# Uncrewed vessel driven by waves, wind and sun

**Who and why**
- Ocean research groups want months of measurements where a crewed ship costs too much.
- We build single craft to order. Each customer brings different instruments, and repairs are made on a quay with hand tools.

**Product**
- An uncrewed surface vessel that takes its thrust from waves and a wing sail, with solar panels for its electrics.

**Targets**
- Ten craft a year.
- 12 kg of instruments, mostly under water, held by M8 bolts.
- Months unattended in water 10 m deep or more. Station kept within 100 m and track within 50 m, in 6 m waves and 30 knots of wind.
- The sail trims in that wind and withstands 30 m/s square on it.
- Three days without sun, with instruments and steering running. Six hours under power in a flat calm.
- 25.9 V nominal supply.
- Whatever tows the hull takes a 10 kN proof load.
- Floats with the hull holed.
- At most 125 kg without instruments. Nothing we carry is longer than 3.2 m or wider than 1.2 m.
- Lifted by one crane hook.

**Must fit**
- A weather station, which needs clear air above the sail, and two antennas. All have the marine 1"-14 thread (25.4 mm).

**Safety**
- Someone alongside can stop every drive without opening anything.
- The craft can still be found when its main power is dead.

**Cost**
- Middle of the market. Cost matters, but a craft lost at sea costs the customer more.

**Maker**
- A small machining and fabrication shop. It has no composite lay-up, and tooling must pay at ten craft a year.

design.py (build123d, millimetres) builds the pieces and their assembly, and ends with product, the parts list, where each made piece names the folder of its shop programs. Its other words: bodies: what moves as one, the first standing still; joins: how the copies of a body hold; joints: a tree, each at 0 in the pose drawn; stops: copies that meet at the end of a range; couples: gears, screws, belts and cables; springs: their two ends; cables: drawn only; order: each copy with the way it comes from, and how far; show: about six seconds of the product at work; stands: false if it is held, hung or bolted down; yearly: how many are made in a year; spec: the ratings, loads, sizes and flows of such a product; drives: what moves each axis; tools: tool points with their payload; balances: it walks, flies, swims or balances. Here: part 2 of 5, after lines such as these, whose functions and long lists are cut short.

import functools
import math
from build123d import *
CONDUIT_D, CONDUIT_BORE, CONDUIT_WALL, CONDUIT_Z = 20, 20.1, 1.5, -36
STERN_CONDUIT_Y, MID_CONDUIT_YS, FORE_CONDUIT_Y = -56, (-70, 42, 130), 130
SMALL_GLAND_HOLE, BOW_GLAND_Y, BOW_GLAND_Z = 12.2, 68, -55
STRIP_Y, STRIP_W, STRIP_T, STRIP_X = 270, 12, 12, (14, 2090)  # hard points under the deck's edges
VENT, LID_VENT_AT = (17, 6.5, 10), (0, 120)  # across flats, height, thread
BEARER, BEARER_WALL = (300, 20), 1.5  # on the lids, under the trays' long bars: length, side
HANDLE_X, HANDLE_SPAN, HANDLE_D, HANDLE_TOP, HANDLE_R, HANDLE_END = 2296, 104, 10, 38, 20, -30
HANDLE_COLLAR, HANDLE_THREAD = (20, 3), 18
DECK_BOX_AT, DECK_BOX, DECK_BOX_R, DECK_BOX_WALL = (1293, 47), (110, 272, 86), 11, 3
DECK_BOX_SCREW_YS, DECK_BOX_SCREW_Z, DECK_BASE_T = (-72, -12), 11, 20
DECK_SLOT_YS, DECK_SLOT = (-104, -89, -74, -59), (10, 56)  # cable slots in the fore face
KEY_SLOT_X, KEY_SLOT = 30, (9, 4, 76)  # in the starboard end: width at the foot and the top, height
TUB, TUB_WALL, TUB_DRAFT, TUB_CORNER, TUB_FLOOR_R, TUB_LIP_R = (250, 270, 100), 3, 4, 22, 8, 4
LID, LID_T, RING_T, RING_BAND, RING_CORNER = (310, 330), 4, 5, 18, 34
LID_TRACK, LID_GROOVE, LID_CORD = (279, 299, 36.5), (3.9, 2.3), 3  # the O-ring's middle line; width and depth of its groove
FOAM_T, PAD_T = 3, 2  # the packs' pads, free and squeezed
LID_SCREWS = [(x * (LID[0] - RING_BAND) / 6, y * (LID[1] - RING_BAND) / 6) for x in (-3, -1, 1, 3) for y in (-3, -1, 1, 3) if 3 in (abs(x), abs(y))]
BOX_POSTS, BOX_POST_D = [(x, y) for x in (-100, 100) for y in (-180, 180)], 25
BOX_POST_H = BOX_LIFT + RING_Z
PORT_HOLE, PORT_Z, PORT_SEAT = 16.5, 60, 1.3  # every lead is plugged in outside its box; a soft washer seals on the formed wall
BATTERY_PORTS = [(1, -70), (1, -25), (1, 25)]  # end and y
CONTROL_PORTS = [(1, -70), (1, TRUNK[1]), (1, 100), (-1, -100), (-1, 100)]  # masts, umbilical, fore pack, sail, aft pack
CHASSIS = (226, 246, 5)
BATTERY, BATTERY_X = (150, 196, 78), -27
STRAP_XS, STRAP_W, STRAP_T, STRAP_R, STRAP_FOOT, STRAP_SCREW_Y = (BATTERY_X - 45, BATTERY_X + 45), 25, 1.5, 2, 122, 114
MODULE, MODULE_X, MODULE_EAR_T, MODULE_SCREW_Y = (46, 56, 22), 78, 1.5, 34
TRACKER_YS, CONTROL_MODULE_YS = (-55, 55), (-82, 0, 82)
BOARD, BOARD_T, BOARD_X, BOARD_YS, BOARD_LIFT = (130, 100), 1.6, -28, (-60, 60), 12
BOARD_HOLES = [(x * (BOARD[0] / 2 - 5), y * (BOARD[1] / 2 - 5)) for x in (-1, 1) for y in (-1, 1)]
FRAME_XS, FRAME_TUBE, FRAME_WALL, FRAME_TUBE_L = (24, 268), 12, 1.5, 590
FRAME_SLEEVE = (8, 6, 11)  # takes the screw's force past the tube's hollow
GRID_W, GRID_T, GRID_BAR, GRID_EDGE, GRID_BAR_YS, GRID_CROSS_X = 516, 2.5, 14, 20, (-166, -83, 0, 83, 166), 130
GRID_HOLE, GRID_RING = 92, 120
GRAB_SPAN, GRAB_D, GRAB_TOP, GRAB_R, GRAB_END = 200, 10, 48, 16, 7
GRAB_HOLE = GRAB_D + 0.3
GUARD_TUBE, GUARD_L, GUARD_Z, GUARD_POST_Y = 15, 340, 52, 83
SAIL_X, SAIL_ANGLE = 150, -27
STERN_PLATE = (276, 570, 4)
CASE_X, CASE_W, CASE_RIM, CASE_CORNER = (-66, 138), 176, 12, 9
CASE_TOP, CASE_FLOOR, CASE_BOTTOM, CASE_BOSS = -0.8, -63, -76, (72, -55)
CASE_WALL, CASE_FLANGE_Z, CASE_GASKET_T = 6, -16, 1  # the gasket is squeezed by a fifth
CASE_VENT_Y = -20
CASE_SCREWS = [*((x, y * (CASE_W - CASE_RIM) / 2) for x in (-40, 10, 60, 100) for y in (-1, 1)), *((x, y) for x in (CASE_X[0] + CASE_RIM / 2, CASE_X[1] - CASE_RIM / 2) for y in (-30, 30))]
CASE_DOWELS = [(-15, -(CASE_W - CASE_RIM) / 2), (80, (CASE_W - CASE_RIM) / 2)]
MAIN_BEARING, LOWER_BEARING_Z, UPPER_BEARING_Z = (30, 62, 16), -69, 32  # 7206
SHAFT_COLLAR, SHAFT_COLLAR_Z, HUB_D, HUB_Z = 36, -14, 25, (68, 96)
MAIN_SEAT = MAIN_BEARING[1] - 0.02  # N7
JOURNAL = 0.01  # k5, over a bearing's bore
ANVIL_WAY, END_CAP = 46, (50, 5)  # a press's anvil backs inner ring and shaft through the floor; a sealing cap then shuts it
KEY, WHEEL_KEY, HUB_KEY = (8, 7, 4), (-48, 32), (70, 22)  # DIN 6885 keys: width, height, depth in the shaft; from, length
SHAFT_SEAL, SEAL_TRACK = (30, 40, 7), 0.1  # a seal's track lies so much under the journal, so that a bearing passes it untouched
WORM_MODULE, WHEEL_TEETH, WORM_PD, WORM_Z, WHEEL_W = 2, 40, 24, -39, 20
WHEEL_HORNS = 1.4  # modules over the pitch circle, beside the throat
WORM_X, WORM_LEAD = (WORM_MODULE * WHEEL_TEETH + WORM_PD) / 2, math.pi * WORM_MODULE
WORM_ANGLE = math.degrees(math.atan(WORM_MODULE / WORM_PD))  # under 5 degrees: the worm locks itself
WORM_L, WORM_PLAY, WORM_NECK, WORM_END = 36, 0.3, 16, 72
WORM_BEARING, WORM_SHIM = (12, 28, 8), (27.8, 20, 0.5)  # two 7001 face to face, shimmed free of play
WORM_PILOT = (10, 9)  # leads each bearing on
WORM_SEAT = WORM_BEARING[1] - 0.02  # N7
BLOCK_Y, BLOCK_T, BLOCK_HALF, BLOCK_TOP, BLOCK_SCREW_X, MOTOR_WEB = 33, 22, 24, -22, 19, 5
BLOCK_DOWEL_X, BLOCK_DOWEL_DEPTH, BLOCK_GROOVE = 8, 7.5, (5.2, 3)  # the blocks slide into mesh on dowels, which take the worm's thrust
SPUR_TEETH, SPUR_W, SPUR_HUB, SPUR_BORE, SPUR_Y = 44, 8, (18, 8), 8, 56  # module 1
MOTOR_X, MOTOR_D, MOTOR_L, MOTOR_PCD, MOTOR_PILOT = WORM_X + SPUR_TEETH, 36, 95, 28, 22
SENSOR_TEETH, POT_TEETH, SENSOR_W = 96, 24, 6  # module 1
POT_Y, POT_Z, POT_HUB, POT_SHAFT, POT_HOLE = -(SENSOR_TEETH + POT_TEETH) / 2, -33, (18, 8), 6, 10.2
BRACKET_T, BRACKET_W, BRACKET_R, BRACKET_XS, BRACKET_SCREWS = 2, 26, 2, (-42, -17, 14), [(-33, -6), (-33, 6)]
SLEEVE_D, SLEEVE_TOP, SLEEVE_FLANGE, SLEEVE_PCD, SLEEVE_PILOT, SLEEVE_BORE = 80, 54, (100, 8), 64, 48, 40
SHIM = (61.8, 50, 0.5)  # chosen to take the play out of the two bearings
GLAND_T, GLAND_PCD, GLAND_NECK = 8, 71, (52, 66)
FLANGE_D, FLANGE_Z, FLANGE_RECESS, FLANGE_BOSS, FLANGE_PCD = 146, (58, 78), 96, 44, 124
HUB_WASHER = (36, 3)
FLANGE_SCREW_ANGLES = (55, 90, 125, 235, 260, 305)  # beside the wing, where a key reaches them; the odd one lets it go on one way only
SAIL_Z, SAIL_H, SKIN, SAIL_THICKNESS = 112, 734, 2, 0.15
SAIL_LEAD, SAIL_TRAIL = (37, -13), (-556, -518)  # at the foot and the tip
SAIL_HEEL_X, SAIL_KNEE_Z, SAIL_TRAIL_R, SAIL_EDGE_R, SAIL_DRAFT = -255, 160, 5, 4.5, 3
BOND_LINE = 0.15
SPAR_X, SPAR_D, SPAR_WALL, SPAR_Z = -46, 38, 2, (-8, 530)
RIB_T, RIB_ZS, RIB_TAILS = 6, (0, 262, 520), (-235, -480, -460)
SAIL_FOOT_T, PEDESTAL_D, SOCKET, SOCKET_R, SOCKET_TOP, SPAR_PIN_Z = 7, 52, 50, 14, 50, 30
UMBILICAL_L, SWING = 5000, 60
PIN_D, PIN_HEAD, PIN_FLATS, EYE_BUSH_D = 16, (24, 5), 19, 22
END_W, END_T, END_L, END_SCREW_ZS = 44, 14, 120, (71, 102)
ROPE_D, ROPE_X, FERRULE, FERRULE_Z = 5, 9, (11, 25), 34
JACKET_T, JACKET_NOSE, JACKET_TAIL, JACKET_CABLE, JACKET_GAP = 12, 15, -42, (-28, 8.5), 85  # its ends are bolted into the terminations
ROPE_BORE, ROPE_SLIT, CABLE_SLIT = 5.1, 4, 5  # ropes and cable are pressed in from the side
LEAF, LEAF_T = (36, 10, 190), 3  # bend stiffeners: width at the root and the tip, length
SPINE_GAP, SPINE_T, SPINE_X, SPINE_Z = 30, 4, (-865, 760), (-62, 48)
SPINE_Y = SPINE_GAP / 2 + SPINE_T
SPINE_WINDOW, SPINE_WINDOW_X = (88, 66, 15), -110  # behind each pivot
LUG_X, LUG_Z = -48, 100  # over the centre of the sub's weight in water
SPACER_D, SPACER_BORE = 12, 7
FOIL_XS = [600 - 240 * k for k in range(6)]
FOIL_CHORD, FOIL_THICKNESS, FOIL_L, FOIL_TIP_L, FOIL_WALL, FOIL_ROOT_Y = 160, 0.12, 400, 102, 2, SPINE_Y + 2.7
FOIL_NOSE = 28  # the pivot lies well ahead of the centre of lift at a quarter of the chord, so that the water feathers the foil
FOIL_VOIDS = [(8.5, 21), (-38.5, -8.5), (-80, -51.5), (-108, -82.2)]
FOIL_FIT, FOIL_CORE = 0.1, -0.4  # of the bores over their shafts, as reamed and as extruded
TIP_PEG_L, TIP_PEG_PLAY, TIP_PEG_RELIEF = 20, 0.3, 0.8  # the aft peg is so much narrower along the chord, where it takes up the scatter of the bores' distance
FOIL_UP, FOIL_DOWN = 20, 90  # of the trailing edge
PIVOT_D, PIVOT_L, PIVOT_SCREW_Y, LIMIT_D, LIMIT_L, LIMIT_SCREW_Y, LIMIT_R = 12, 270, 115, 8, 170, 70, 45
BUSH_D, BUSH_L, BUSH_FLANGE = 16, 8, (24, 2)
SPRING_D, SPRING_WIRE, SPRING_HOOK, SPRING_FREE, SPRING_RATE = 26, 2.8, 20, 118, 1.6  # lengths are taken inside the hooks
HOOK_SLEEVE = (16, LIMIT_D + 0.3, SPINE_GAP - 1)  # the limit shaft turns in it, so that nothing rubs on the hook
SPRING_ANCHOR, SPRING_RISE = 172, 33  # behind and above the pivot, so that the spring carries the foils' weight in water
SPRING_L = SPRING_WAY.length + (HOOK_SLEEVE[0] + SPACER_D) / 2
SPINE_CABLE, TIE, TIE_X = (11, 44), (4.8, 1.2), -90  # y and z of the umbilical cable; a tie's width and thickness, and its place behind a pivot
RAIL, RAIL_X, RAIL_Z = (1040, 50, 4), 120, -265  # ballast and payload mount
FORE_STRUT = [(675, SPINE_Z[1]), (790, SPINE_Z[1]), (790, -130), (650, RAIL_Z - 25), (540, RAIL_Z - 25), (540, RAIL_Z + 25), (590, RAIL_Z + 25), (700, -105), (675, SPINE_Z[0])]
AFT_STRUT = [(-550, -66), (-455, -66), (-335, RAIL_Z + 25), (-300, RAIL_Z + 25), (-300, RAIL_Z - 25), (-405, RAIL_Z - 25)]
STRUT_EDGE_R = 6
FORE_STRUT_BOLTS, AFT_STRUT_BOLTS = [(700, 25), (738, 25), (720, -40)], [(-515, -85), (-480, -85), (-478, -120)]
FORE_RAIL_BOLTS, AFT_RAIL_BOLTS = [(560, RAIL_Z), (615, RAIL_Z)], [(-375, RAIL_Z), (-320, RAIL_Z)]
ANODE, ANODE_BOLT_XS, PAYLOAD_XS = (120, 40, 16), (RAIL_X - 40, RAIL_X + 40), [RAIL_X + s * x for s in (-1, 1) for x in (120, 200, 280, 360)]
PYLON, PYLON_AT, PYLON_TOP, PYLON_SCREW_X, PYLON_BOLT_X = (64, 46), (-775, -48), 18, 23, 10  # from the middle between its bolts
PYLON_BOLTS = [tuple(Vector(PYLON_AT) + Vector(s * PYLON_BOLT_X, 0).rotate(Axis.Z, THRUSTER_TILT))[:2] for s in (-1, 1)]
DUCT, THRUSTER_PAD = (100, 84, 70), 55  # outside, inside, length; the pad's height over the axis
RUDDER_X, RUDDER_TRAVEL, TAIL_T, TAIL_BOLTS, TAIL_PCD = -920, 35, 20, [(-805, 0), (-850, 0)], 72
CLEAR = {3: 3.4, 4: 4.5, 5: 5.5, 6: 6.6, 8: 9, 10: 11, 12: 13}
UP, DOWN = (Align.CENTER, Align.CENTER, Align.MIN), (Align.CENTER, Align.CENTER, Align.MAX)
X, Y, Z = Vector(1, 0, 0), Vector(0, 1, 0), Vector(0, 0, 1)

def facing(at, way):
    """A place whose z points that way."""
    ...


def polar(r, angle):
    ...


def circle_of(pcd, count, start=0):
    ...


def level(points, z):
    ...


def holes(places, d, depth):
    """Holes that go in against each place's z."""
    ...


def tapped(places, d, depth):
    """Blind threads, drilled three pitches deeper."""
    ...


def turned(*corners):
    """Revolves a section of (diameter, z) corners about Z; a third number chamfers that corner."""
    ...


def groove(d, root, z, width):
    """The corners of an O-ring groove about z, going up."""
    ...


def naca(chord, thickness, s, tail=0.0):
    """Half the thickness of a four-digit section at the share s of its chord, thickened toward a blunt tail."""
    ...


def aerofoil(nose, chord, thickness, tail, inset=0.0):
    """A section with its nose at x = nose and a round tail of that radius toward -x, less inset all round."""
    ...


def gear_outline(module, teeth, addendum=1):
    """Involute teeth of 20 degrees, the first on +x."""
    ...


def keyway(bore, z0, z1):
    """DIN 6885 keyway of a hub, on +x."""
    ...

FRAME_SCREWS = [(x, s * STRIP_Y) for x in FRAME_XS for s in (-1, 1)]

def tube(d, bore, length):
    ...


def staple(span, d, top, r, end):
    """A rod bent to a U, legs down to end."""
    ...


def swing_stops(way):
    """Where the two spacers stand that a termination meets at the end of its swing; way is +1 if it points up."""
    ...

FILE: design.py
def make_handle_collar():
    return tube(HANDLE_COLLAR[0], HANDLE_D + 0.2, HANDLE_COLLAR[1])


# ---- Deck box ----

DECK_BASE = (DECK_BOX[0] - 2 * DECK_BOX_WALL - 0.2, DECK_BOX[1] - 2 * DECK_BOX_R - 4)
DECK_BOX_SCREWS = [facing((s * DECK_BOX[0] / 2, y, DECK_BOX_SCREW_Z), X * s) for s, ys in ((-1, DECK_BOX_SCREW_YS), (1, (-12, 90))) for y in ys]
JUNCTION_AT, STOP_SWITCH_AT, MAIN_SWITCH_AT = (-20, -82), (-20, -1), (-20, 81)


def make_deck_box():
    (length, width, height), wall = DECK_BOX, DECK_BOX_WALL
    with BuildPart() as box:
        Box(length, width, height, align=UP)
        fillet(box.edges().filter_by_position(Axis.Z, 1, height), DECK_BOX_R)
        offset(amount=-wall, openings=box.faces().sort_by(Axis.Z)[0])
        with BuildSketch(Plane.YZ.offset(length / 2)), Locations(*[(y, 0) for y in DECK_SLOT_YS]):
            SlotOverall(2 * DECK_SLOT[1], DECK_SLOT[0], rotation=90)
        extrude(amount=-wall, mode=Mode.SUBTRACT)
        with BuildSketch(Plane.XZ.offset(width / 2)):
            foot, top, high = KEY_SLOT
            Polygon((KEY_SLOT_X + 6 - foot / 2, 4), (KEY_SLOT_X + 6 + foot / 2, 4), (KEY_SLOT_X - 6 + top / 2, high), (KEY_SLOT_X - 6 - top / 2, high), align=None)
        extrude(amount=-wall, mode=Mode.SUBTRACT)
        holes(DECK_BOX_SCREWS, CLEAR[4], wall)
    return box.part


def module_screws(x, y):
    return [(x, y - MODULE_SCREW_Y), (x, y + MODULE_SCREW_Y)]


DECK_MODULE_SCREWS = [screw for at in (JUNCTION_AT, STOP_SWITCH_AT, MAIN_SWITCH_AT) for screw in module_screws(*at)]


def make_deck_box_base():
    with BuildPart() as base:
        Box(*DECK_BASE, DECK_BASE_T, align=UP)
        tapped([at * Pos(0, 0, -DECK_BOX_WALL - 0.1) for at in DECK_BOX_SCREWS], 4, 12)
        tapped(level(DECK_MODULE_SCREWS, DECK_BASE_T), 4, 12)
    return base.part


def module(height=MODULE[2]):
    """A potted electronic unit with two ears."""
    with BuildPart() as unit:
        with BuildSketch():
            SlotOverall(2 * MODULE_SCREW_Y + 12, 14, rotation=90)
        extrude(amount=MODULE_EAR_T)
        with BuildSketch():
            RectangleRounded(*MODULE[:2], 4)
        extrude(amount=height)
        holes(level(module_screws(0, 0), MODULE_EAR_T), CLEAR[4], MODULE_EAR_T)
    return unit.part


# ---- Dry boxes ----


@functools.cache
def tub_body(inset):
    """The tub as a solid under a slab: the slab's underside is the flange's face at that inset."""
    lean, face = math.tan(math.radians(TUB_DRAFT)), TUB[2] - TUB_WALL + inset
    with BuildPart() as body:
        for z in (inset, face):
            more = z * lean - inset / math.cos(math.radians(TUB_DRAFT))
            with BuildSketch(Plane.XY.offset(z)):
                RectangleRounded(TUB[0] + 2 * more, TUB[1] + 2 * more, TUB_CORNER + more)
        loft(ruled=True)
        fillet(body.faces().sort_by(Axis.Z)[0].edges(), TUB_FLOOR_R - inset)
        with Locations((0, 0, face)):
            Box(*LID, TUB_WALL, align=UP)
        under = body.faces().filter_by(Plane.XY).sort_by(Axis.Z)[1]
        fillet(under.inner_wires()[0].edges(), TUB_LIP_R + inset)
    return body.part


def port_place(end, y):
    lean = math.tan(math.radians(TUB_DRAFT))
    return facing((end * (TUB[0] / 2 + PORT_Z * lean), y, PORT_Z), (end, 0, -lean))


def tub(ports):
    with BuildPart() as shell:
        add(tub_body(0))
        add(tub_body(TUB_WALL), mode=Mode.SUBTRACT)
        holes(level(LID_SCREWS, TUB[2]), CLEAR[4], TUB_WALL)
        holes([port_place(*port) * Pos(0, 0, 1) for port in ports], PORT_HOLE, TUB_WALL + 2)
    return shell.part


def make_battery_tub():
    return tub(BATTERY_PORTS)


def make_control_tub():
    return tub(CONTROL_PORTS)


def lid_frame(t, hole, band=None, ears=False):
    with BuildPart() as frame:
        with BuildSketch():
            RectangleRounded(*LID, 5)
            if ears:
                with Locations(*[(x, 0) for x, y in BOX_POSTS if y > 0]):
                    SlotCenterToCenter(2 * BOX_POSTS[1][1], BOX_POST_D, rotation=90)
            if band:
                RectangleRounded(LID[0] - 2 * band, LID[1] - 2 * band, RING_CORNER, mode=Mode.SUBTRACT)
        extrude(amount=t)
        holes(level(LID_SCREWS, t), hole, t)
        if ears:
            holes(level(BOX_POSTS, t), CLEAR[6], t)
    return frame.part


def make_box_ring():
    return lid_frame(RING_T, 4, RING_BAND, ears=True)


def lid_track(grow=0):
    """The O-ring's middle line, or a line beside it, as a face."""
    length, width, r = LID_TRACK
    with BuildSketch() as track:
        RectangleRounded(length + 2 * grow, width + 2 * grow, r + grow)
    return track.face()


def make_lid_gasket():
    path = lid_track().outer_wire()
    with BuildPart() as ring:
        with BuildSketch(Plane(path @ 0, z_dir=path % 0)):
            Circle(LID_CORD / 2)
        sweep(path=path)
    return ring.part


def lid_blank():
    with BuildPart() as lid:
        add(lid_frame(LID_T, CLEAR[4]))
        holes(level([LID_VENT_AT], LID_T), SMALL_GLAND_HOLE, LID_T)
    return lid.part


def make_box_lid():
    """It lands hard on the tub's flange, so that the groove alone sets the squeeze."""
    width, depth = LID_GROOVE
    with BuildPart() as lid:
        add(lid_blank())
        extrude(lid_track(width / 2) - lid_track(-width / 2), depth, Z, mode=Mode.SUBTRACT)
    return lid.part


def make_panel_bearer():
    return square_tube(BEARER[1], BEARER[0], BEARER_WALL)


def make_box_post():
    with BuildPart() as post:
        Cylinder(BOX_POST_D / 2, BOX_POST_H, align=UP)
        tapped([Pos(0, 0, BOX_POST_H)], 6, 18)
    return post.part


STRAP_SCREWS = [(x, s * STRAP_SCREW_Y) for x in STRAP_XS for s in (-1, 1)]
TRACKER_SCREWS = [at for y in TRACKER_YS for at in module_screws(MODULE_X, y)]
CONTROL_MODULE_SCREWS = [at for y in CONTROL_MODULE_YS for at in module_screws(MODULE_X, y)]
BOARD_POSTS = [(BOARD_X + x, y + middle) for middle in BOARD_YS for x, y in BOARD_HOLES]


def chassis(window, window_x, threads, standoffs=()):
    with BuildPart() as plate:
        with BuildSketch():
            RectangleRounded(*CHASSIS[:2], 12)
            with Locations((window_x, 0)):
                RectangleRounded(*window, mode=Mode.SUBTRACT)
        extrude(amount=CHASSIS[2])
        holes(level(threads, CHASSIS[2]), 4, CHASSIS[2])
        if standoffs:
            holes(level(standoffs, CHASSIS[2]), 4.2, CHASSIS[2])
    return plate.part


def make_battery_chassis():
    """The pack stands in its window."""
    return chassis((BATTERY[0] + 0.8, BATTERY[1] + 0.8, 2), BATTERY_X, STRAP_SCREWS + TRACKER_SCREWS)


def make_control_chassis():
    return chassis((BOARD[0] - 35, 2 * BOARD[1], 10), BOARD_X, CONTROL_MODULE_SCREWS, BOARD_POSTS)


def bent_strip(corners, t, r, width):
    """A strip across x whose middle line has these (y, z) corners, bent to the inside radius r."""
    with BuildPart() as strip:
        with BuildSketch(Plane.YZ):
            with BuildLine():
                FilletPolyline(*corners, radius=r + t / 2)
            trace(line_width=t)
        extrude(amount=width / 2, both=True)
    return strip.part


def strap_line():
    y, top, foot = BATTERY[1] / 2 + STRAP_T / 2 + 1, BATTERY[2] + PAD_T - CHASSIS[2] + STRAP_T / 2, STRAP_T / 2
    return [(-STRAP_FOOT, foot), (-y, foot), (-y, top), (y, top), (y, foot), (STRAP_FOOT, foot)]


def make_battery_strap():
    with BuildPart() as strap:
        add(bent_strip(strap_line(), STRAP_T, STRAP_R, STRAP_W))
        holes([Pos(0, s * STRAP_SCREW_Y, STRAP_T) for s in (-1, 1)], CLEAR[4], STRAP_T)
    return strap.part


def make_battery_pad():
    with BuildPart() as pad:
        Box(STRAP_W, BATTERY[1] - 16, FOAM_T, align=UP)
    return pad.part


def make_battery():
    with BuildPart() as pack:
        Box(*BATTERY, align=UP)
        fillet(pack.edges(), 2)
    return pack.part


def make_power_board():
    with BuildPart() as board:
        Box(*BOARD, BOARD_T, align=UP)
        holes(level(BOARD_HOLES, BOARD_T), 3.2, BOARD_T)
    return board.part


def make_control_board():
    return make_power_board()


# ---- Stern frame ----

GRID_X, GRID_Z = sum(FRAME_XS) / 2, STERN_PLATE[2] + FRAME_TUBE
GRAB_Y = (GRID_W - GRID_EDGE) / 2  # the starboard rail mirrors the port one
FRAME_HOLES = [facing((0, FRAME_TUBE / 2, s * STRIP_Y), Y) for s in (-1, 1)]


def square_tube(side, length, wall=FRAME_WALL):
    with BuildPart() as piece:
        with BuildSketch():
            Rectangle(side, side)
            Rectangle(side - 2 * wall, side - 2 * wall, mode=Mode.SUBTRACT)
        extrude(amount=length / 2, both=True)
    return piece.part


def make_frame_tube():
    with BuildPart() as piece:
        add(square_tube(FRAME_TUBE, FRAME_TUBE_L))
        holes(FRAME_HOLES, CLEAR[5], FRAME_TUBE)
        holes(FRAME_HOLES, FRAME_SLEEVE[0] + 0.2, FRAME_WALL)
    return piece.part


def make_frame_sleeve():
    return tube(*FRAME_SLEEVE)


def make_guard_bar():
    return square_tube(GUARD_TUBE, GUARD_L)


def make_guard_post():
    return square_tube(FRAME_TUBE, GUARD_Z - GRID_Z - GRID_T)


def make_frame_grid():
    aft, fore = FRAME_XS
    with BuildPart() as grid:
        with BuildSketch() as plan:
            with Locations((GRID_X, 0)):
                RectangleRounded(fore - aft + FRAME_TUBE + 8, GRID_W, 6)
                Rectangle(fore - aft - FRAME_TUBE - 8, GRID_W - 2 * GRID_EDGE, mode=Mode.SUBTRACT)
            with Locations(*[(GRID_X, y) for y in GRID_BAR_YS]):
                Rectangle(fore - aft, GRID_BAR)
            with Locations((GRID_CROSS_X, 0)):
                Rectangle(GRID_BAR, GRID_W)
            with Locations((SAIL_X, 0)):
                Circle(GRID_RING / 2)
                Circle(GRID_HOLE / 2, mode=Mode.SUBTRACT)
            fillet([v for w in plan.face().inner_wires() if len(w.edges()) > 1 for v in w.vertices()], 3)
        extrude(amount=GRID_T)
        holes([Pos(GRID_X + x * GRAB_SPAN / 2, y * GRAB_Y, GRID_T) for x in (-1, 1) for y in (-1, 1)], GRAB_HOLE, GRID_T)
    return grid.part


def make_grab_rail():
    return staple(GRAB_SPAN, GRAB_D, GRAB_TOP, GRAB_R, GRAB_END)


# ======== Sail drive ========

BLOCK_MID_Y = BLOCK_Y + BLOCK_T / 2
BLOCK_SCREWS = [(WORM_X + x * BLOCK_SCREW_X, y * BLOCK_MID_Y) for y in (-1, 1) for x in (-1, 1)]
SLEEVE_SCREWS = circle_of(SLEEVE_PCD, 6, 30)  # from below, inside the seal
POT_BRACKET_SCREWS = [(x, POT_Y + y) for x, y in BRACKET_SCREWS]
BLOCK_DOWELS = [(WORM_X + x * BLOCK_DOWEL_X, y * BLOCK_MID_Y) for y in (-1, 1) for x in (-1, 1)]
CASE_PORT, CASE_VENT = (facing((CASE_X[1] - CASE_RIM + CASE_WALL, y, CONDUIT_Z), X) for y in (STERN_CONDUIT_Y, CASE_VENT_Y))


def case_outline(inset):
    with BuildSketch() as outline, Locations((sum(CASE_X) / 2, 0)):
        RectangleRounded(CASE_X[1] - CASE_X[0] - 2 * inset, CASE_W - 2 * inset, CASE_CORNER + CASE_RIM - inset)
    return outline.face()


def make_drive_housing():
    with BuildPart() as case:
        extrude(Pos(0, 0, CASE_BOTTOM) * case_outline(CASE_RIM - CASE_WALL), CASE_TOP - CASE_BOTTOM)
        extrude(Pos(0, 0, CASE_FLANGE_Z) * case_outline(0), CASE_TOP - CASE_FLANGE_Z)
        extrude(Pos(0, 0, CASE_FLOOR) * case_outline(CASE_RIM), CASE_TOP - CASE_FLOOR, mode=Mode.SUBTRACT)
        with Locations((0, 0, CASE_FLOOR)):
            Cylinder(CASE_BOSS[0] / 2, CASE_BOSS[1] - CASE_FLOOR, align=UP)
        holes([Pos(0, 0, CASE_BOSS[1])], MAIN_SEAT, CASE_BOSS[1] - LOWER_BEARING_Z)
        chamfer(case.edges().filter_by(GeomType.CIRCLE).filter_by_position(Axis.Z, CASE_BOSS[1], CASE_BOSS[1]).sort_by(SortBy.RADIUS)[0], 0.5)
        holes([Pos(0, 0, LOWER_BEARING_Z)], ANVIL_WAY, LOWER_BEARING_Z - CASE_BOTTOM)
        holes([facing((0, 0, CASE_BOTTOM), -Z)], *END_CAP)
        chamfer(case.faces().sort_by(Axis.Z)[0].inner_wires()[0].edges(), 0.8)
        tapped(level(CASE_SCREWS, CASE_TOP), 5, 9)
        holes(level(CASE_DOWELS, CASE_TOP), 5, 9)
        holes(level(CASE_DOWELS, CASE_TOP), 4.8, 11)
        tapped(level(BLOCK_SCREWS + POT_BRACKET_SCREWS, CASE_FLOOR), 4, 8)
        holes(level(BLOCK_DOWELS, CASE_FLOOR), 5, BLOCK_DOWEL_DEPTH)
        holes([CASE_PORT], 16, CASE_WALL)
        holes([CASE_VENT], 12, CASE_WALL)
    return case.part


def make_end_cap():
    """A thin, rubber-covered cup with its open side up; the rim has the press allowance of DIN 3760."""
    (d, width), wall = END_CAP, 1
    rim = d + 0.3
    with BuildPart() as cap:
        turned((0, 0), (rim, 0), (rim, width, 0.5), (rim - 2 * wall, width), (rim - 2 * wall, wall), (0, wall))
    return cap.part


def make_housing_gasket():
    with BuildPart() as gasket:
        extrude(case_outline(0), CASE_GASKET_T)
        extrude(case_outline(CASE_RIM), CASE_GASKET_T, mode=Mode.SUBTRACT)
        holes(level(CASE_SCREWS + CASE_DOWELS, CASE_GASKET_T), CLEAR[5], CASE_GASKET_T)
    return gasket.part


def make_stern_plate():
    t = STERN_PLATE[2]
    with BuildPart() as plate:
        with BuildSketch():
            RectangleRounded(*STERN_PLATE[:2], 6)
        extrude(amount=t)
        holes([Pos(0, 0, t)], SLEEVE_PILOT, t)
        chamfer(plate.faces().sort_by(Axis.Z)[-1].inner_wires()[0].edges(), 0.8)
        holes(level(CASE_SCREWS + SLEEVE_SCREWS + [(x - SAIL_X, y) for x, y in FRAME_SCREWS], t), CLEAR[5], t)
        holes(level(CASE_DOWELS, t), 5.1, t)
    return plate.part


SLEEVE_GROOVE = (80, 88.2, 2.3)  # inside, outside, depth, for an O-ring 80 x 3
GLAND_GROOVE = (MAIN_BEARING[1] - 3.1, 51.2, 2.65)  # root, z, width, for an O-ring 58 x 2
SHAFT_SEAL_ZS = [GLAND_NECK[1] - k * SHAFT_SEAL[2] for k in (2, 1)]


def sleeve_blank():
    foot, pilot, seat, floor = STERN_PLATE[2], SLEEVE_PILOT - 0.06, MAIN_BEARING[1], UPPER_BEARING_Z - 1
    d, t = SLEEVE_FLANGE
    with BuildPart() as blank:
        turned((SLEEVE_BORE, 0), (pilot, 0, 0.5), (pilot, foot), (d, foot), (d, foot + t, 0.5), (SLEEVE_D, foot + t), (SLEEVE_D, SLEEVE_TOP, 0.5), (seat, SLEEVE_TOP, 0.8), (seat, floor), (SLEEVE_BORE, floor))
    return blank.part


def make_bearing_sleeve():
    foot, (inside, outside, depth) = STERN_PLATE[2], SLEEVE_GROOVE
    with BuildPart() as sleeve:
        add(sleeve_blank())
        with BuildSketch(Plane.XY.offset(foot)):
            Circle(outside / 2)
            Circle(inside / 2, mode=Mode.SUBTRACT)
        extrude(amount=depth, mode=Mode.SUBTRACT)
        tapped([facing((x, y, foot), -Z) for x, y in SLEEVE_SCREWS], 5, 10)
        tapped(level(circle_of(GLAND_PCD, 4, 45), SLEEVE_TOP), 4, 10)
    return sleeve.part


def make_shaft_gland():
    """It holds two lip seals, which run on the stainless shaft."""
    foot, spigot, top = UPPER_BEARING_Z + MAIN_BEARING[2] + SHIM[2], MAIN_BEARING[1] - 0.06, SLEEVE_TOP + GLAND_T
    bore, seat = MAIN_BEARING[0] + 4, SHAFT_SEAL[1] - 0.02
    with BuildPart() as gland:
        turned((bore, foot + 1), (52, foot + 1), (52, foot), (spigot, foot, 0.5), *groove(spigot, *GLAND_GROOVE), (spigot, SLEEVE_TOP), (SLEEVE_D, SLEEVE_TOP), (SLEEVE_D, top, 0.5), (GLAND_NECK[0], top), (*GLAND_NECK, 0.5), (seat, GLAND_NECK[1], 0.8), (seat, SHAFT_SEAL_ZS[0]), (bore, SHAFT_SEAL_ZS[0]))
        holes(level(circle_of(GLAND_PCD, 4, 45), top), CLEAR[4], GLAND_T)
    return gland.part


def key_outline(start, length, r):
    """A round-ended key's outline, on the plane x = r."""
    with BuildSketch(Plane.YZ.offset(r)) as outline, Locations((0, start + length / 2)):
        SlotOverall(length, KEY[0], rotation=90)
    return outline.sketch


def make_sail_shaft():
    d, track, step, hub = MAIN_BEARING[0] + JOURNAL, SHAFT_SEAL[0] - SEAL_TRACK, UPPER_BEARING_Z + MAIN_BEARING[2], HUB_D - 0.02
    with BuildPart() as shaft:
        turned((0, LOWER_BEARING_Z), (d, LOWER_BEARING_Z, 1), (d, SHAFT_COLLAR_Z), (SHAFT_COLLAR, SHAFT_COLLAR_Z), (SHAFT_COLLAR, UPPER_BEARING_Z), (d, UPPER_BEARING_Z), (d, step), (track, step + 1), (track, HUB_Z[0], 0.8), (hub, HUB_Z[0]), (hub, HUB_Z[1] - 0.5, 1), (0, HUB_Z[1] - 0.5))
        for seat, key in ((MAIN_BEARING[0], WHEEL_KEY), (HUB_D, HUB_KEY)):
            extrude(key_outline(*key, seat / 2 - KEY[2]), KEY[2] + 1, X, mode=Mode.SUBTRACT)
        tapped([Pos(0, 0, HUB_Z[1] - 0.5)], 8, 20)
    return shaft.part


def parallel_key(length):
    with BuildPart() as key:
        extrude(key_outline(0, length, 0), KEY[1], X)
    return key.part


WHEEL_Z = (WORM_Z - WHEEL_W / 2, SHAFT_COLLAR_Z - SENSOR_W)
WHEEL_BORE, SENSOR_BORE, WHEEL_HUB = MAIN_BEARING[0] + 0.03, MAIN_BEARING[0] + 0.06, 48


def make_wheel_spacer():
    with BuildPart() as spacer:
        t = WHEEL_Z[0] - LOWER_BEARING_Z - MAIN_BEARING[2]
        turned((WHEEL_BORE + 0.1, 0), (38, 0), (38, t, 0.3), (WHEEL_BORE + 0.1, t, 0.3))
    return spacer.part


def make_worm_wheel():
    """Its flanks wrap the worm and touch it along lines; they are drawn as helical teeth under the throat"""
    twist = math.degrees(WHEEL_W * math.tan(math.radians(WORM_ANGLE)) / (WORM_MODULE * WHEEL_TEETH / 2))
    teeth = Pos(0, 0, -WHEEL_W / 2) * Rot(0, 0, -twist / 2) * gear_outline(WORM_MODULE, WHEEL_TEETH, WHEEL_HORNS)
    with BuildPart() as wheel:
        add(Solid.extrude_linear_with_rotation(teeth, (0, 0, 0), (0, 0, WHEEL_W), twist))
        Torus(WORM_X, WORM_PD / 2 - WORM_MODULE, mode=Mode.SUBTRACT)
        top = WHEEL_Z[1] - WORM_Z
        turned((0, 0), (WHEEL_HUB, 0), (WHEEL_HUB, top, 0.5), (0, top))
        holes([Pos(0, 0, top)], WHEEL_BORE, top + WHEEL_W)
        chamfer(wheel.faces().sort_by(Axis.Z)[-1].inner_wires()[0].edges(), 0.5)
        keyway(MAIN_BEARING[0], -WHEEL_W / 2, top)
    return wheel.part


JOURNAL_Y = BLOCK_Y + WORM_BEARING[2] + 1
WORM_TIP, WORM_ROOT = WORM_PD + 2 * WORM_MODULE, WORM_PD - 2.5 * WORM_MODULE
WORM_GAP = WORM_LEAD / 2 + WORM_PLAY - 2.5 * WORM_MODULE * math.tan(math.radians(20))  # at the root
FLAT_DEPTH = 0.7


def worm_blank(stock=0):
    d, pilot, end = WORM_BEARING[0] + JOURNAL + stock, WORM_PILOT[0] - 0.02, JOURNAL_Y + WORM_PILOT[1]
    half = [(WORM_TIP, WORM_L / 2, 2), (WORM_NECK, WORM_L / 2, 1), (WORM_NECK, BLOCK_Y), (d, BLOCK_Y), (d, JOURNAL_Y, 0.3), (pilot, JOURNAL_Y), (pilot, end, 0.5)]
    with BuildPart() as blank:
        turned((0, -end), *[(c[0], -c[1], *c[2:]) for c in half[::-1]], *half, (SPUR_BORE - 0.02, end), (SPUR_BORE - 0.02, WORM_END, 0.5), (0, WORM_END))
    return blank.part


def make_worm():
    """Along z, right-handed; at z = 0 the thread's gap lies on -x."""
    wide = WORM_GAP + 2 * ((WORM_TIP - WORM_ROOT) / 2 + 0.2) * math.tan(math.radians(20))
    gap = Plane.XZ * Face(Wire.make_polygon([(WORM_ROOT / 2, -WORM_GAP / 2), (WORM_TIP / 2 + 0.2, -wide / 2), (WORM_TIP / 2 + 0.2, wide / 2), (WORM_ROOT / 2, WORM_GAP / 2)]))
    turn = Solid.sweep(gap, Edge.make_helix(WORM_LEAD, WORM_LEAD, WORM_PD / 2), is_frenet=True)
    with BuildPart() as worm:
        add(worm_blank())
        for k in range(-4, 3):
            add(Pos(0, 0, (k + 0.5) * WORM_LEAD) * turn, mode=Mode.SUBTRACT)
        with Locations((0, -SPUR_BORE / 2, SPUR_Y)):
            Box(SPUR_BORE, 2 * FLAT_DEPTH, WORM_END - SPUR_Y, align=UP, mode=Mode.SUBTRACT)
    return worm.part


BLOCK_H = (CASE_FLOOR - WORM_Z, BLOCK_TOP - WORM_Z)
BLOCK_SINK, WORM_PASSAGE, WORM_RELIEF = (7.5, 3), 12, (23, 11)
WORM_SEAT_DEPTH = WORM_BEARING[2] + WORM_SHIM[2]
MOTOR_REACH = SPUR_TEETH + MOTOR_D / 2 + 2


def block(reach):
    """x across the worm, y up, z along it from the inner face: the bearing's outer ring bears on a shim in its seat."""
    with BuildPart() as piece:
        with Locations((-BLOCK_HALF, BLOCK_H[0], -BLOCK_T)):
            Box(BLOCK_HALF + reach, BLOCK_H[1] - BLOCK_H[0], BLOCK_T, align=Align.MIN)
        holes([Pos()], WORM_SEAT, WORM_SEAT_DEPTH)
        chamfer(piece.faces().sort_by(Axis.Z)[-1].inner_wires()[0].edges(), 0.5)
        holes([Pos()], *WORM_RELIEF)
        holes([Pos()], WORM_PASSAGE, BLOCK_T)
        tops = [facing((s * BLOCK_SCREW_X, BLOCK_H[1], -BLOCK_T / 2), Y) for s in (-1, 1)]
        holes(tops, CLEAR[4], BLOCK_H[1] - BLOCK_H[0])
        holes(tops, *BLOCK_SINK)
        with Locations((0, BLOCK_H[0], -BLOCK_T / 2)):
            Box(4 * reach, 2 * BLOCK_GROOVE[1], BLOCK_GROOVE[0], mode=Mode.SUBTRACT)
    return piece.part


def make_end_block():
    return block(BLOCK_HALF)


MOTOR_SCREWS = [(SPUR_TEETH + x, y) for x, y in circle_of(MOTOR_PCD, 4, 45)]


def make_motor_block():
    with BuildPart() as piece:
        add(block(MOTOR_REACH))
        with Locations((BLOCK_HALF + 1, BLOCK_H[0], MOTOR_WEB - BLOCK_T)):
            Box(MOTOR_REACH, 2 * MOTOR_D, BLOCK_T, align=Align.MIN, mode=Mode.SUBTRACT)
        holes([Pos(SPUR_TEETH, 0, 0)], MOTOR_PILOT, BLOCK_T)
        holes(level(MOTOR_SCREWS, 0), CLEAR[3], BLOCK_T)
    return piece.part


def make_gearmotor():
    """The shaft leaves the face at z = 0."""
    with BuildPart() as motor:
        turned((0, -MOTOR_L), (MOTOR_D - 1, -MOTOR_L, 2), (MOTOR_D - 1, -38), (MOTOR_D, -38), (MOTOR_D, 0, 0.5), (MOTOR_PILOT - 0.04, 0), (MOTOR_PILOT - 0.04, 2, 0.3), (SPUR_BORE + 0.04, 2), (SPUR_BORE + 0.04, -20), (0, -20))
        holes(level(circle_of(MOTOR_PCD, 4, 45), 0), 3, 7)
    return motor.part


def make_gearmotor_shaft():
    face = BLOCK_Y + BLOCK_T - MOTOR_WEB
    with BuildPart() as shaft:
        turned((0, -20), (SPUR_BORE - 0.02, -20), (SPUR_BORE - 0.02, WORM_END - face, 0.5), (0, WORM_END - face))
        with Locations((0, -SPUR_BORE / 2, SPUR_Y - face)):
            Box(SPUR_BORE, 2 * FLAT_DEPTH, WORM_END - SPUR_Y, align=UP, mode=Mode.SUBTRACT)
    return shaft.part


def gear_blank(teeth, width, hub, bore):
    with BuildPart() as blank:
        turned((bore, 0), (teeth + 2, 0), (teeth + 2, width), (hub[0], width), (hub[0], width + hub[1], 0.5), (bore, width + hub[1]))
    return blank.part


def hub_gear(teeth, width, hub, bore, screw):
    """Module 1: the teeth stand on z = 0, the hub on them, with a set screw on -y."""
    with BuildPart() as gear:
        extrude(gear_outline(1, teeth), width, Z)
        turned((0, width), (hub[0], width), (hub[0], width + hub[1], 0.5), (0, width + hub[1]))
        holes([Pos(0, 0, width + hub[1])], bore, width + hub[1])
        holes([facing((0, -hub[0] / 2, width + hub[1] / 2), -Y)], screw, hub[0] / 2)
    return gear.part


def make_spur_gear():
    return hub_gear(SPUR_TEETH, SPUR_W, SPUR_HUB, SPUR_BORE, 5)


def make_sensor_pinion():
    return hub_gear(POT_TEETH, SENSOR_W, POT_HUB, POT_SHAFT, 3)


def make_sensor_gear():
    with BuildPart() as gear:
        extrude(gear_outline(1, SENSOR_TEETH), SENSOR_W, Z)
        holes([Pos(0, 0, SENSOR_W)], SENSOR_BORE, SENSOR_W)
        keyway(MAIN_BEARING[0], 0, SENSOR_W)
    return gear.part


def bracket_line():
    foot, top = BRACKET_T / 2, POT_Z - CASE_FLOOR + BRACKET_T / 2
    return [(BRACKET_XS[0], foot), (BRACKET_XS[1], foot), (BRACKET_XS[1], top), (BRACKET_XS[2], top)]


def make_sensor_bracket():
    """It runs along y, with the potentiometer's hole on the z axis."""
    with BuildPart() as bracket:
        add(bent_strip(bracket_line(), BRACKET_T, BRACKET_R, BRACKET_W))
        holes([Pos(0, 0, POT_Z - CASE_FLOOR + BRACKET_T)], POT_HOLE, BRACKET_T)
        holes([Pos(y, x, BRACKET_T) for x, y in BRACKET_SCREWS], CLEAR[4], BRACKET_T)
    return bracket.part

def make_potentiometer():
    with BuildPart() as pot:
        turned((0, -22), (22, -22, 1), (22, 0), (10, 0), (10, 8), (6.04, 8), (6.04, -10), (0, -10))
    return pot.part


def make_potentiometer_shaft():
    with BuildPart() as shaft:
        top = SHAFT_COLLAR_Z + POT_HUB[1] - POT_Z
        turned((0, -10), (5.98, -10), (5.98, top, 0.5), (0, top))
    return shaft.part


FLANGE_SCREWS = [polar(FLANGE_PCD / 2, a) for a in FLANGE_SCREW_ANGLES]


def make_sail_flange():
    (foot, top), (seat, crown) = FLANGE_Z, HUB_Z
    with BuildPart() as flange:
        turned((HUB_D, seat, 0.5), (FLANGE_RECESS, seat), (FLANGE_RECESS, foot, 0.5), (FLANGE_D, foot, 1), (FLANGE_D, top, 0.5), (FLANGE_BOSS - 0.06, top), (FLANGE_BOSS - 0.06, crown, 1), (HUB_D, crown))
        keyway(HUB_D, seat, crown)
        tapped(level(FLANGE_SCREWS, top), 6, 12)
    return flange.part


def make_hub_washer():
    return tube(HUB_WASHER[0], CLEAR[8], HUB_WASHER[1])


# ======== Wing sail ========

FOOT_Z = FLANGE_Z[1] - SAIL_Z
HUB_POCKET_Z, SPAR_BORE = -4, SPAR_D + 0.1


def sail_section(z, inset):
    nose, tail = (a + (b - a) * z / SAIL_H for a, b in (SAIL_LEAD, SAIL_TRAIL))
    return Pos(0, 0, z) * aerofoil(nose, nose - tail, SAIL_THICKNESS, SAIL_TRAIL_R, inset)


@functools.cache
def wing_body(inset):
    """The wing, carried on below its foot. Tip and heel lean in toward +y, for draft."""
    knee = Vector(SAIL_TRAIL[0] + (SAIL_TRAIL[1] - SAIL_TRAIL[0]) * SAIL_KNEE_Z / SAIL_H, 0, SAIL_KNEE_Z)
    heel, lean = Vector(SAIL_HEEL_X, 0, 0), Y * math.tan(math.radians(SAIL_DRAFT))
    with BuildPart() as wing:
        loft([sail_section(z, inset) for z in (-20, SAIL_H + 20)], ruled=True)
        for at, inward in ((Z * SAIL_H, -Z), (heel, Y.cross(knee - heel).normalized())):
            normal = (inward - lean).normalized()
            split(bisect_by=Plane(at + normal * inset, z_dir=normal))
            end = [f for f in wing.faces().filter_by(GeomType.PLANE) if f.normal_at().dot(normal) < -0.999][0]
            fillet([e for e in end.edges() if e.geom_type != GeomType.LINE], SAIL_EDGE_R - inset)
    return wing.part


def make_port_skin():
    with BuildPart() as skin:
        add(wing_body(0))
        split(bisect_by=Plane.XY.offset(BOND_LINE / 2))
        add(wing_body(SKIN), mode=Mode.SUBTRACT)
        split(bisect_by=Plane.XZ.offset(-BOND_LINE / 2), keep=Keep.BOTTOM)
    return skin.part


def make_starboard_skin():
    return mirror(make_port_skin(), Plane.XZ)


def rib(k):
    """The root rib is keyed on the square socket; the others sit on the spar."""
    with BuildPart() as plate:
        with BuildSketch():
            add(Pos(0, 0, -RIB_ZS[k] - RIB_T) * sail_section(RIB_ZS[k] + RIB_T, SKIN + 0.05))
            with Locations((RIB_TAILS[k], 0)):
                Rectangle(400, 200, align=(Align.MAX, Align.CENTER), mode=Mode.SUBTRACT)
            with Locations((SPAR_X, 0)):
                if k:
                    Circle(SPAR_D / 2 + 0.1, mode=Mode.SUBTRACT)
                else:
                    RectangleRounded(SOCKET + 0.2, SOCKET + 0.2, SOCKET_R + 0.1, mode=Mode.SUBTRACT)
            if k:
                with Locations((-150, 0), (-270, 0)):
                    SlotOverall(100, 40, mode=Mode.SUBTRACT)
        extrude(amount=RIB_T)
    return plate.part


def make_root_rib():
    return rib(0)


def make_middle_rib():
    return rib(1)


def make_upper_rib():
    return rib(2)


def make_spar():
    with BuildPart() as spar:
        add(tube(SPAR_D, SPAR_D - 2 * SPAR_WALL, SPAR_Z[1] - SPAR_Z[0]))
        holes([facing((0, SPAR_D / 2, SPAR_PIN_Z - SPAR_Z[0]), Y)], 8, SPAR_D)
    return spar.part


def make_sail_foot():
    with BuildPart() as foot:
        with Locations((0, 0, FOOT_Z)):
            Cylinder(FLANGE_D / 2, SAIL_FOOT_T, align=UP)
        with BuildSketch(Plane.XY.offset(FOOT_Z)):
            Circle(PEDESTAL_D / 2)
            with Locations((SPAR_X / 2, 0)):
                Rectangle(-SPAR_X, PEDESTAL_D)
            with Locations((SPAR_X, 0)):
                RectangleRounded(SOCKET, PEDESTAL_D, SOCKET_R)
        extrude(amount=-FOOT_Z)
        with BuildSketch(), Locations((SPAR_X, 0)):
            RectangleRounded(SOCKET, SOCKET, SOCKET_R)
        extrude(amount=SOCKET_TOP)
        holes([Pos(SPAR_X, 0, SOCKET_TOP)], SPAR_BORE, SOCKET_TOP - SPAR_Z[0])
        holes([facing((0, 0, FOOT_Z), -Z)], FLANGE_BOSS, HUB_POCKET_Z - FOOT_Z)
        holes(level(FLANGE_SCREWS, FOOT_Z + SAIL_FOOT_T), CLEAR[6], SAIL_FOOT_T)
        holes([facing((SPAR_X, SOCKET / 2, SPAR_PIN_Z), Y)], 8, SOCKET)
    return foot.part


# ======== Umbilical ========

FERRULE_POCKET = (2 * ROPE_X + FERRULE[0] + 7, FERRULE[1] + 3, FERRULE[0] / 2 + 0.3)  # the ferrules bear on its far wall
POCKET_Z, ROPE_GROOVE = FERRULE_Z + FERRULE[1] - FERRULE_POCKET[1] / 2, ROPE_D + 0.4
REBATE_Z, REBATE_DEPTH = JACKET_GAP - 1, JACKET_T / 2 + LEAF_T


def make_termination_half():
    """The eye is at the origin, the ropes leave toward +y, and the split face is z = 0."""
    with BuildPart() as half:
        with BuildSketch() as outline:
            Circle(END_W / 2)
            Rectangle(END_W, END_L, align=(Align.CENTER, Align.MIN))
            fillet(outline.vertices().sort_by(Axis.Y)[-2:], 6)
        extrude(amount=-END_T)
        with BuildSketch(), Locations((0, POCKET_Z)):
            RectangleRounded(*FERRULE_POCKET[:2], 3.5)
        extrude(amount=-FERRULE_POCKET[2], mode=Mode.SUBTRACT)
        with Locations(*[(s * ROPE_X, (FERRULE_Z + 5 + END_L) / 2, 0) for s in (-1, 1)]):
            Box(ROPE_GROOVE, END_L - FERRULE_Z - 5, ROPE_GROOVE / 2, align=DOWN, mode=Mode.SUBTRACT)
        with Locations((0, REBATE_Z, 0)):
            Box(END_W, END_L - REBATE_Z, REBATE_DEPTH, align=(Align.CENTER, Align.MIN, Align.MAX), mode=Mode.SUBTRACT)
        holes([Pos()], EYE_BUSH_D, END_T)
        holes([Pos(0, y, 0) for y in END_SCREW_ZS], CLEAR[6], END_T)
    return half.part


def make_stiffener_leaf():
    """From its root along y. It spreads the jacket's sideways bend, so that the ropes see none at the termination."""
    root, tip, length = LEAF
    held = END_L - JACKET_GAP
    with BuildPart() as leaf:
        with BuildSketch() as outline:
            Polygon((root / 2, 0), (root / 2, held), (tip / 2, length), (-tip / 2, length), (-root / 2, held), (-root / 2, 0), align=None)
            fillet(outline.vertices().group_by(Axis.Y)[-1], 4)
        extrude(amount=LEAF_T)
        holes([Pos(0, END_SCREW_ZS[1] - JACKET_GAP, LEAF_T)], CLEAR[6], LEAF_T)
    return leaf.part


def make_eye_bush():
    half, bore = SPINE_GAP / 2 - 0.6, PIN_D + 0.25
    with BuildPart() as bush:
        turned((bore, -half), (EYE_BUSH_D + 0.06, -half, 0.5), (EYE_BUSH_D + 0.06, half, 0.5), (bore, half, 0.5))
    return bush.part


PIN_GRIP, PIN_THREAD_L, PIN_RELIEF = 2 * SPINE_Y - 0.3, 21, (9.4, 2.65)


def make_umbilical_pin():
    """The head bears on z = 0."""
    d = PIN_D - 0.04
    with BuildPart() as pin:
        turned((0, -PIN_GRIP - PIN_THREAD_L), (12, -PIN_GRIP - PIN_THREAD_L, 1.2), (12, -PIN_GRIP - PIN_RELIEF[1]), (PIN_RELIEF[0], -PIN_GRIP - PIN_RELIEF[1]), (PIN_RELIEF[0], -PIN_GRIP), (d, -PIN_GRIP, 0.5), (d, 0), (PIN_HEAD[0], 0), (*PIN_HEAD, 1), (0, PIN_HEAD[1]))
        with Locations((-PIN_FLATS / 2 - 5, 0, 0), (PIN_FLATS / 2 + 5, 0, 0)):
            Box(10, PIN_HEAD[0], PIN_HEAD[1], align=UP, mode=Mode.SUBTRACT)
    return pin.part


def make_rope():
    with BuildPart() as rope:
        Cylinder(ROPE_D / 2, UMBILICAL_L - 2 * FERRULE_Z, align=UP)
    return rope.part


def make_ferrule():
    return tube(FERRULE[0], ROPE_D, FERRULE[1])


def jacket_section():
    r, (cable_x, cable_d) = JACKET_T / 2, JACKET_CABLE
    with BuildSketch() as section:
        with BuildLine():
            Polyline((JACKET_NOSE - r, r), (cable_x - 2, r), (JACKET_TAIL, 1), (JACKET_TAIL, -1), (cable_x - 2, -r), (JACKET_NOSE - r, -r))
            ThreePointArc((JACKET_NOSE - r, -r), (JACKET_NOSE, 0), (JACKET_NOSE - r, r))
        make_face()
        for x, bore, slit in ((-ROPE_X, ROPE_BORE, ROPE_SLIT), (ROPE_X, ROPE_BORE, ROPE_SLIT), (cable_x, cable_d, CABLE_SLIT)):
            with Locations((x, 0)):
                Circle(bore / 2, mode=Mode.SUBTRACT)
                Rectangle(slit, JACKET_T, align=(Align.CENTER, Align.MIN), mode=Mode.SUBTRACT)
    return section.face()


def make_umbilical_jacket():
    with BuildPart() as jacket:
        extrude(jacket_section(), UMBILICAL_L - 2 * JACKET_GAP, Z)
        holes([facing((0, JACKET_T / 2, z - JACKET_GAP), Y) for z in (END_SCREW_ZS[1], UMBILICAL_L - END_SCREW_ZS[1])], CLEAR[6], JACKET_T)
    return jacket.part


# ======== Sub ========

LUG_STOPS = [(LUG_X + x, LUG_Z + z) for x, z in swing_stops(1)]
SPRING_ANCHORS = [(x - SPRING_ANCHOR, SPRING_RISE) for x in FOIL_XS]
SPINE_BOLTS = [*SPRING_ANCHORS, *LUG_STOPS, *FORE_STRUT_BOLTS, *AFT_STRUT_BOLTS, *PYLON_BOLTS, *TAIL_BOLTS]
SLOT_PLAY = 0.5


def make_spine_plate():
    """Lying flat: y is the sub's z."""
    (tail, nose), (foot, top) = SPINE_X, SPINE_Z
    lug = [(LUG_X + 130, top), (LUG_X + 52, LUG_Z + 4), (LUG_X + 16, LUG_Z + 26)]
    with BuildPart() as plate:
        with BuildSketch() as outline:
            Polygon((tail, -30), (tail + 45, foot), (-560, foot), (-500, -138), (-445, -138), (-455, foot), (nose, foot), (nose, top), *lug, *[(2 * LUG_X - x, z) for x, z in lug[::-1]], (tail + 45, top), (tail, 22), align=None)
            fillet(outline.vertices(), 12)
            short = math.degrees(SLOT_PLAY / LIMIT_R)
            for x in FOIL_XS:
                SlotArc(Edge.make_circle(LIMIT_R, Plane((x, 0, 0)), 180 - FOIL_UP + short, 180 + FOIL_DOWN - short), LIMIT_D + 2 * SLOT_PLAY, mode=Mode.SUBTRACT)
            with Locations(*[(x + SPINE_WINDOW_X, (foot + top) / 2) for x in FOIL_XS]):
                RectangleRounded(*SPINE_WINDOW, mode=Mode.SUBTRACT)
        extrude(amount=SPINE_T)
        holes([Pos(x, 0, SPINE_T) for x in FOIL_XS], BUSH_D, SPINE_T)
        holes([Pos(LUG_X, LUG_Z, SPINE_T)], PIN_D, SPINE_T)
        holes(level(SPINE_BOLTS, SPINE_T), CLEAR[6], SPINE_T)
    return plate.part


def make_spacer():
    return tube(SPACER_D, SPACER_BORE, SPINE_GAP)


def make_foil_bush():
    bore = PIVOT_D + 0.25
    with BuildPart() as bush:
        turned((bore, -BUSH_L), (BUSH_D + 0.06, -BUSH_L, 0.5), (BUSH_D + 0.06, 0), (BUSH_FLANGE[0], 0), BUSH_FLANGE, (bore, BUSH_FLANGE[1], 0.5))
    return bush.part


def foil_outline(chord=FOIL_CHORD, nose=FOIL_NOSE, inset=0.0):
    return aerofoil(nose, chord, FOIL_THICKNESS, chord / FOIL_CHORD, inset)


def foil_half(x):
    """Half the foil's thickness at x."""
    body = FOIL_CHORD - 1
    return naca(body, FOIL_THICKNESS, (FOIL_NOSE - x) / body, 1)


FOIL_SHAFTS = [(0, PIVOT_D, PIVOT_L), (-LIMIT_R, LIMIT_D, LIMIT_L)]


def foil_section():
    with BuildSketch() as section:
        add(foil_outline())
        for aft, fore in FOIL_VOIDS:
            upper = [(x, foil_half(x) - FOIL_WALL) for x in (aft + (fore - aft) * k / 4 for k in range(5))]
            with BuildSketch(mode=Mode.SUBTRACT) as void:
                with BuildLine():
                    for s in (-1, 1):
                        Spline([(x, s * y) for x, y in upper])
                    for x, y in (upper[0], upper[-1]):
                        Line((x, -y), (x, y))
                make_face()
                fillet(void.vertices(), 1)
        for x, d, _ in FOIL_SHAFTS:
            with Locations((x, 0)):
                Circle((d + FOIL_CORE) / 2, mode=Mode.SUBTRACT)
    return section.face()


FOIL_SEATS = [(x, d + FOIL_FIT, round(length / 2 - FOIL_ROOT_Y) + 2) for x, d, length in FOIL_SHAFTS]  # x, diameter, depth
FOIL_SCREWS = [(x, round(foil_half(x) - 0.3, 1), y - FOIL_ROOT_Y) for x, y in ((0, PIVOT_SCREW_Y), (-LIMIT_R, LIMIT_SCREW_Y))]  # at the screw's top
FOIL_SCREW_D, SUNK_HEAD = 3, 6.72


def make_foil():
    """The span runs along z from the root; the screws go in from +y."""
    with BuildPart() as foil:
        extrude(foil_section(), FOIL_L, Z)
        for x, d, depth in FOIL_SEATS:
            holes([facing((x, 0, 0), -Z)], d, depth)
        for at in FOIL_SCREWS:
            holes([facing(at, Y)], CLEAR[FOIL_SCREW_D], at[1])
            with Locations(facing(at, Y) * Pos(0, 0, 1)):
                Cone(0, SUNK_HEAD / 2 + 1, SUNK_HEAD / 2 + 1, align=DOWN, mode=Mode.SUBTRACT)
    return foil.part


def make_foil_tip():
    with BuildPart() as tip:
        shares = [(0, 1), (0.2, 0.985), (0.4, 0.93), (0.6, 0.82), (0.75, 0.69), (0.87, 0.53), (0.95, 0.39), (1, 0.25)]  # of the span, of the chord
        loft([Pos(0, 0, FOIL_TIP_L * s) * foil_outline(FOIL_CHORD * c, FOIL_NOSE - 78 * (1 - c)) for s, c in shares])
        fore, aft = (d + FOIL_CORE - TIP_PEG_PLAY for _, d, _ in FOIL_SHAFTS)
        with BuildSketch():
            Circle(fore / 2)
            with Locations((-LIMIT_R, 0)):
                Ellipse((aft - TIP_PEG_RELIEF) / 2, aft / 2)
        extrude(amount=-TIP_PEG_L)
        chamfer(tip.edges().group_by(Axis.Z)[0], 1)
    return tip.part


def cross_tapped(d, length, screw_y):
    with BuildPart() as shaft:
        Cylinder(d / 2, length)
        holes([facing((0, d / 2, s * screw_y), Y) for s in (-1, 1)], FOIL_SCREW_D, d)
    return shaft.part


def make_pivot_shaft():
    return cross_tapped(PIVOT_D, PIVOT_L, PIVOT_SCREW_Y)


def make_limit_shaft():
    return cross_tapped(LIMIT_D, LIMIT_L, LIMIT_SCREW_Y)


def make_hook_sleeve():
    return tube(*HOOK_SLEEVE)


def make_foil_spring():
    """Along z, from the inside of one hook to that of the other; the coils are drawn as a tube"""
    r, middle = (SPRING_D - SPRING_WIRE) / 2, SPRING_D / 2 - SPRING_WIRE
    with BuildPart() as hook:
        with BuildLine(Plane.XZ):
            Line((r, SPRING_HOOK + 1), (r, middle))
            CenterArc((0, middle), r, 0, -160)
        with BuildSketch(Plane.XY.offset(SPRING_HOOK + 1)), Locations((r, 0)):
            Circle(SPRING_WIRE / 2)
        sweep()
    with BuildPart() as spring:
        with Locations((0, 0, SPRING_HOOK)):
            add(tube(SPRING_D + 0.1, SPRING_D - 2 * SPRING_WIRE - 0.1, SPRING_L - 2 * SPRING_HOOK))
        with Locations(Pos(), Pos(0, 0, SPRING_L) * Rot(180, 0, 0)):
            add(hook.part)
    return spring.part


def make_cable_tie():
    """Round the cable and the upper chord of the port spine plate."""
    (y, z), inside, top = SPINE_CABLE, SPINE_GAP / 2, SPINE_Z[1]
    foot = (sum(SPINE_Z) + SPINE_WINDOW[1]) / 2
    with BuildPart() as tie:
        with BuildSketch(Plane.YZ):
            corners = (SPINE_Y, foot), (SPINE_Y, top), (y - 4, top), (y - 4, z - 2), (inside, foot)
            Polygon(*corners, align=None)
            offset(amount=TIE[1])
            Polygon(*corners, align=None, mode=Mode.SUBTRACT)
        extrude(amount=TIE[0] / 2, both=True)
    return tie.part


def strut(corners, radii, bolts):
    with BuildPart() as plate:
        with BuildSketch() as outline:
            Polygon(*corners[::-1], align=None)
            for corner, r in zip(corners, radii):
                fillet(outline.vertices().sort_by_distance(corner)[0], r)
        extrude(amount=SPINE_GAP / 2, both=True)
        fillet([e for e in plate.edges() if abs(e.center().Z) > 1], STRUT_EDGE_R)
        holes(level(bolts, SPINE_GAP / 2), CLEAR[6], SPINE_GAP)
    return plate.part


def make_fore_strut():
    return strut(FORE_STRUT, (12, 45, 140, 60, 12, 12, 40, 40, 30), FORE_STRUT_BOLTS + FORE_RAIL_BOLTS)


def make_aft_strut():
    return strut(AFT_STRUT, (10, 20, 20, 12, 12, 25), AFT_STRUT_BOLTS + AFT_RAIL_BOLTS)


def make_payload_rail():
    length, height, t = RAIL
    with BuildPart() as rail:
        with BuildSketch():
            RectangleRounded(length, height, 15)
        extrude(amount=t)
        holes([Pos(x - RAIL_X, 0, t) for x in (*(x for x, _ in FORE_RAIL_BOLTS + AFT_RAIL_BOLTS), *ANODE_BOLT_XS)], CLEAR[6], t)
        holes([Pos(x - RAIL_X, 0, t) for x in PAYLOAD_XS], CLEAR[8], t)
    return rail.part


def make_anode():
    with BuildPart() as anode:
        with BuildSketch():
            SlotOverall(*ANODE[:2])
        extrude(amount=ANODE[2])
        fillet(anode.faces().sort_by(Axis.Z)[-1].edges(), 6)
        holes([Pos(x - RAIL_X, 0, ANODE[2]) for x in ANODE_BOLT_XS], CLEAR[6], ANODE[2])
    return anode.part


# ---- Thruster ----


def make_thruster_pylon():
    with BuildPart() as pylon:
        Box(PYLON[0], SPINE_GAP, PYLON[1], align=DOWN)
        holes([Pos(s * PYLON_SCREW_X, 0, 0) for s in (-1, 1)], CLEAR[5], PYLON[1])
        holes([facing((s * PYLON_BOLT_X, SPINE_GAP / 2, -PYLON_TOP), Y) for s in (-1, 1)], CLEAR[6], SPINE_GAP)
    return pylon.part


def make_thruster():
    """Its axis is z, pointing ahead; the mounting pad faces -x."""
    outside, inside, length = DUCT
    with BuildPart() as thruster:
        turned((inside + 2, -length / 2), (inside + 6, -length / 2), (outside, length / 4), (outside, length / 2, 2), (inside + 8, length / 2), (inside, length / 4), (inside, -length / 4))
        with BuildSketch(Plane.XZ):
            with BuildLine():
                Polyline((0, 68), (0, 20), (4.03, 20), (4.03, -2), (20, -2), (20, 42))
                ThreePointArc((20, 42), (14, 59), (0, 68))
            make_face()
        revolve(axis=Axis.Z)
        with Locations((0, 0, 18)), PolarLocations(32, 4):
            Box(28, 4, 22)
        with Locations((-THRUSTER_PAD, 0, 0)):
            Box(11, 24, PYLON[0], align=(Align.MIN, Align.CENTER, Align.CENTER))
        holes([facing((-THRUSTER_PAD, 0, s * PYLON_SCREW_X), -X) for s in (-1, 1)], 5, 10)
    return thruster.part


def make_propeller():
    with BuildPart() as propeller:
        turned((0, -46), (14, -44), (38, -28), (38, -3), (8, -3), (8, 20), (0, 20))
        for turn in (15, 135, 255):
            for r, chord, pitch in ((12, 22, 50), (28, 32, 32), (39, 18, 24)):
                with BuildSketch(Plane((*polar(r, turn), -16), polar(1, turn + 90), polar(1, turn))):
                    SlotOverall(chord, 2.6, rotation=pitch)
            loft()
    return propeller.part
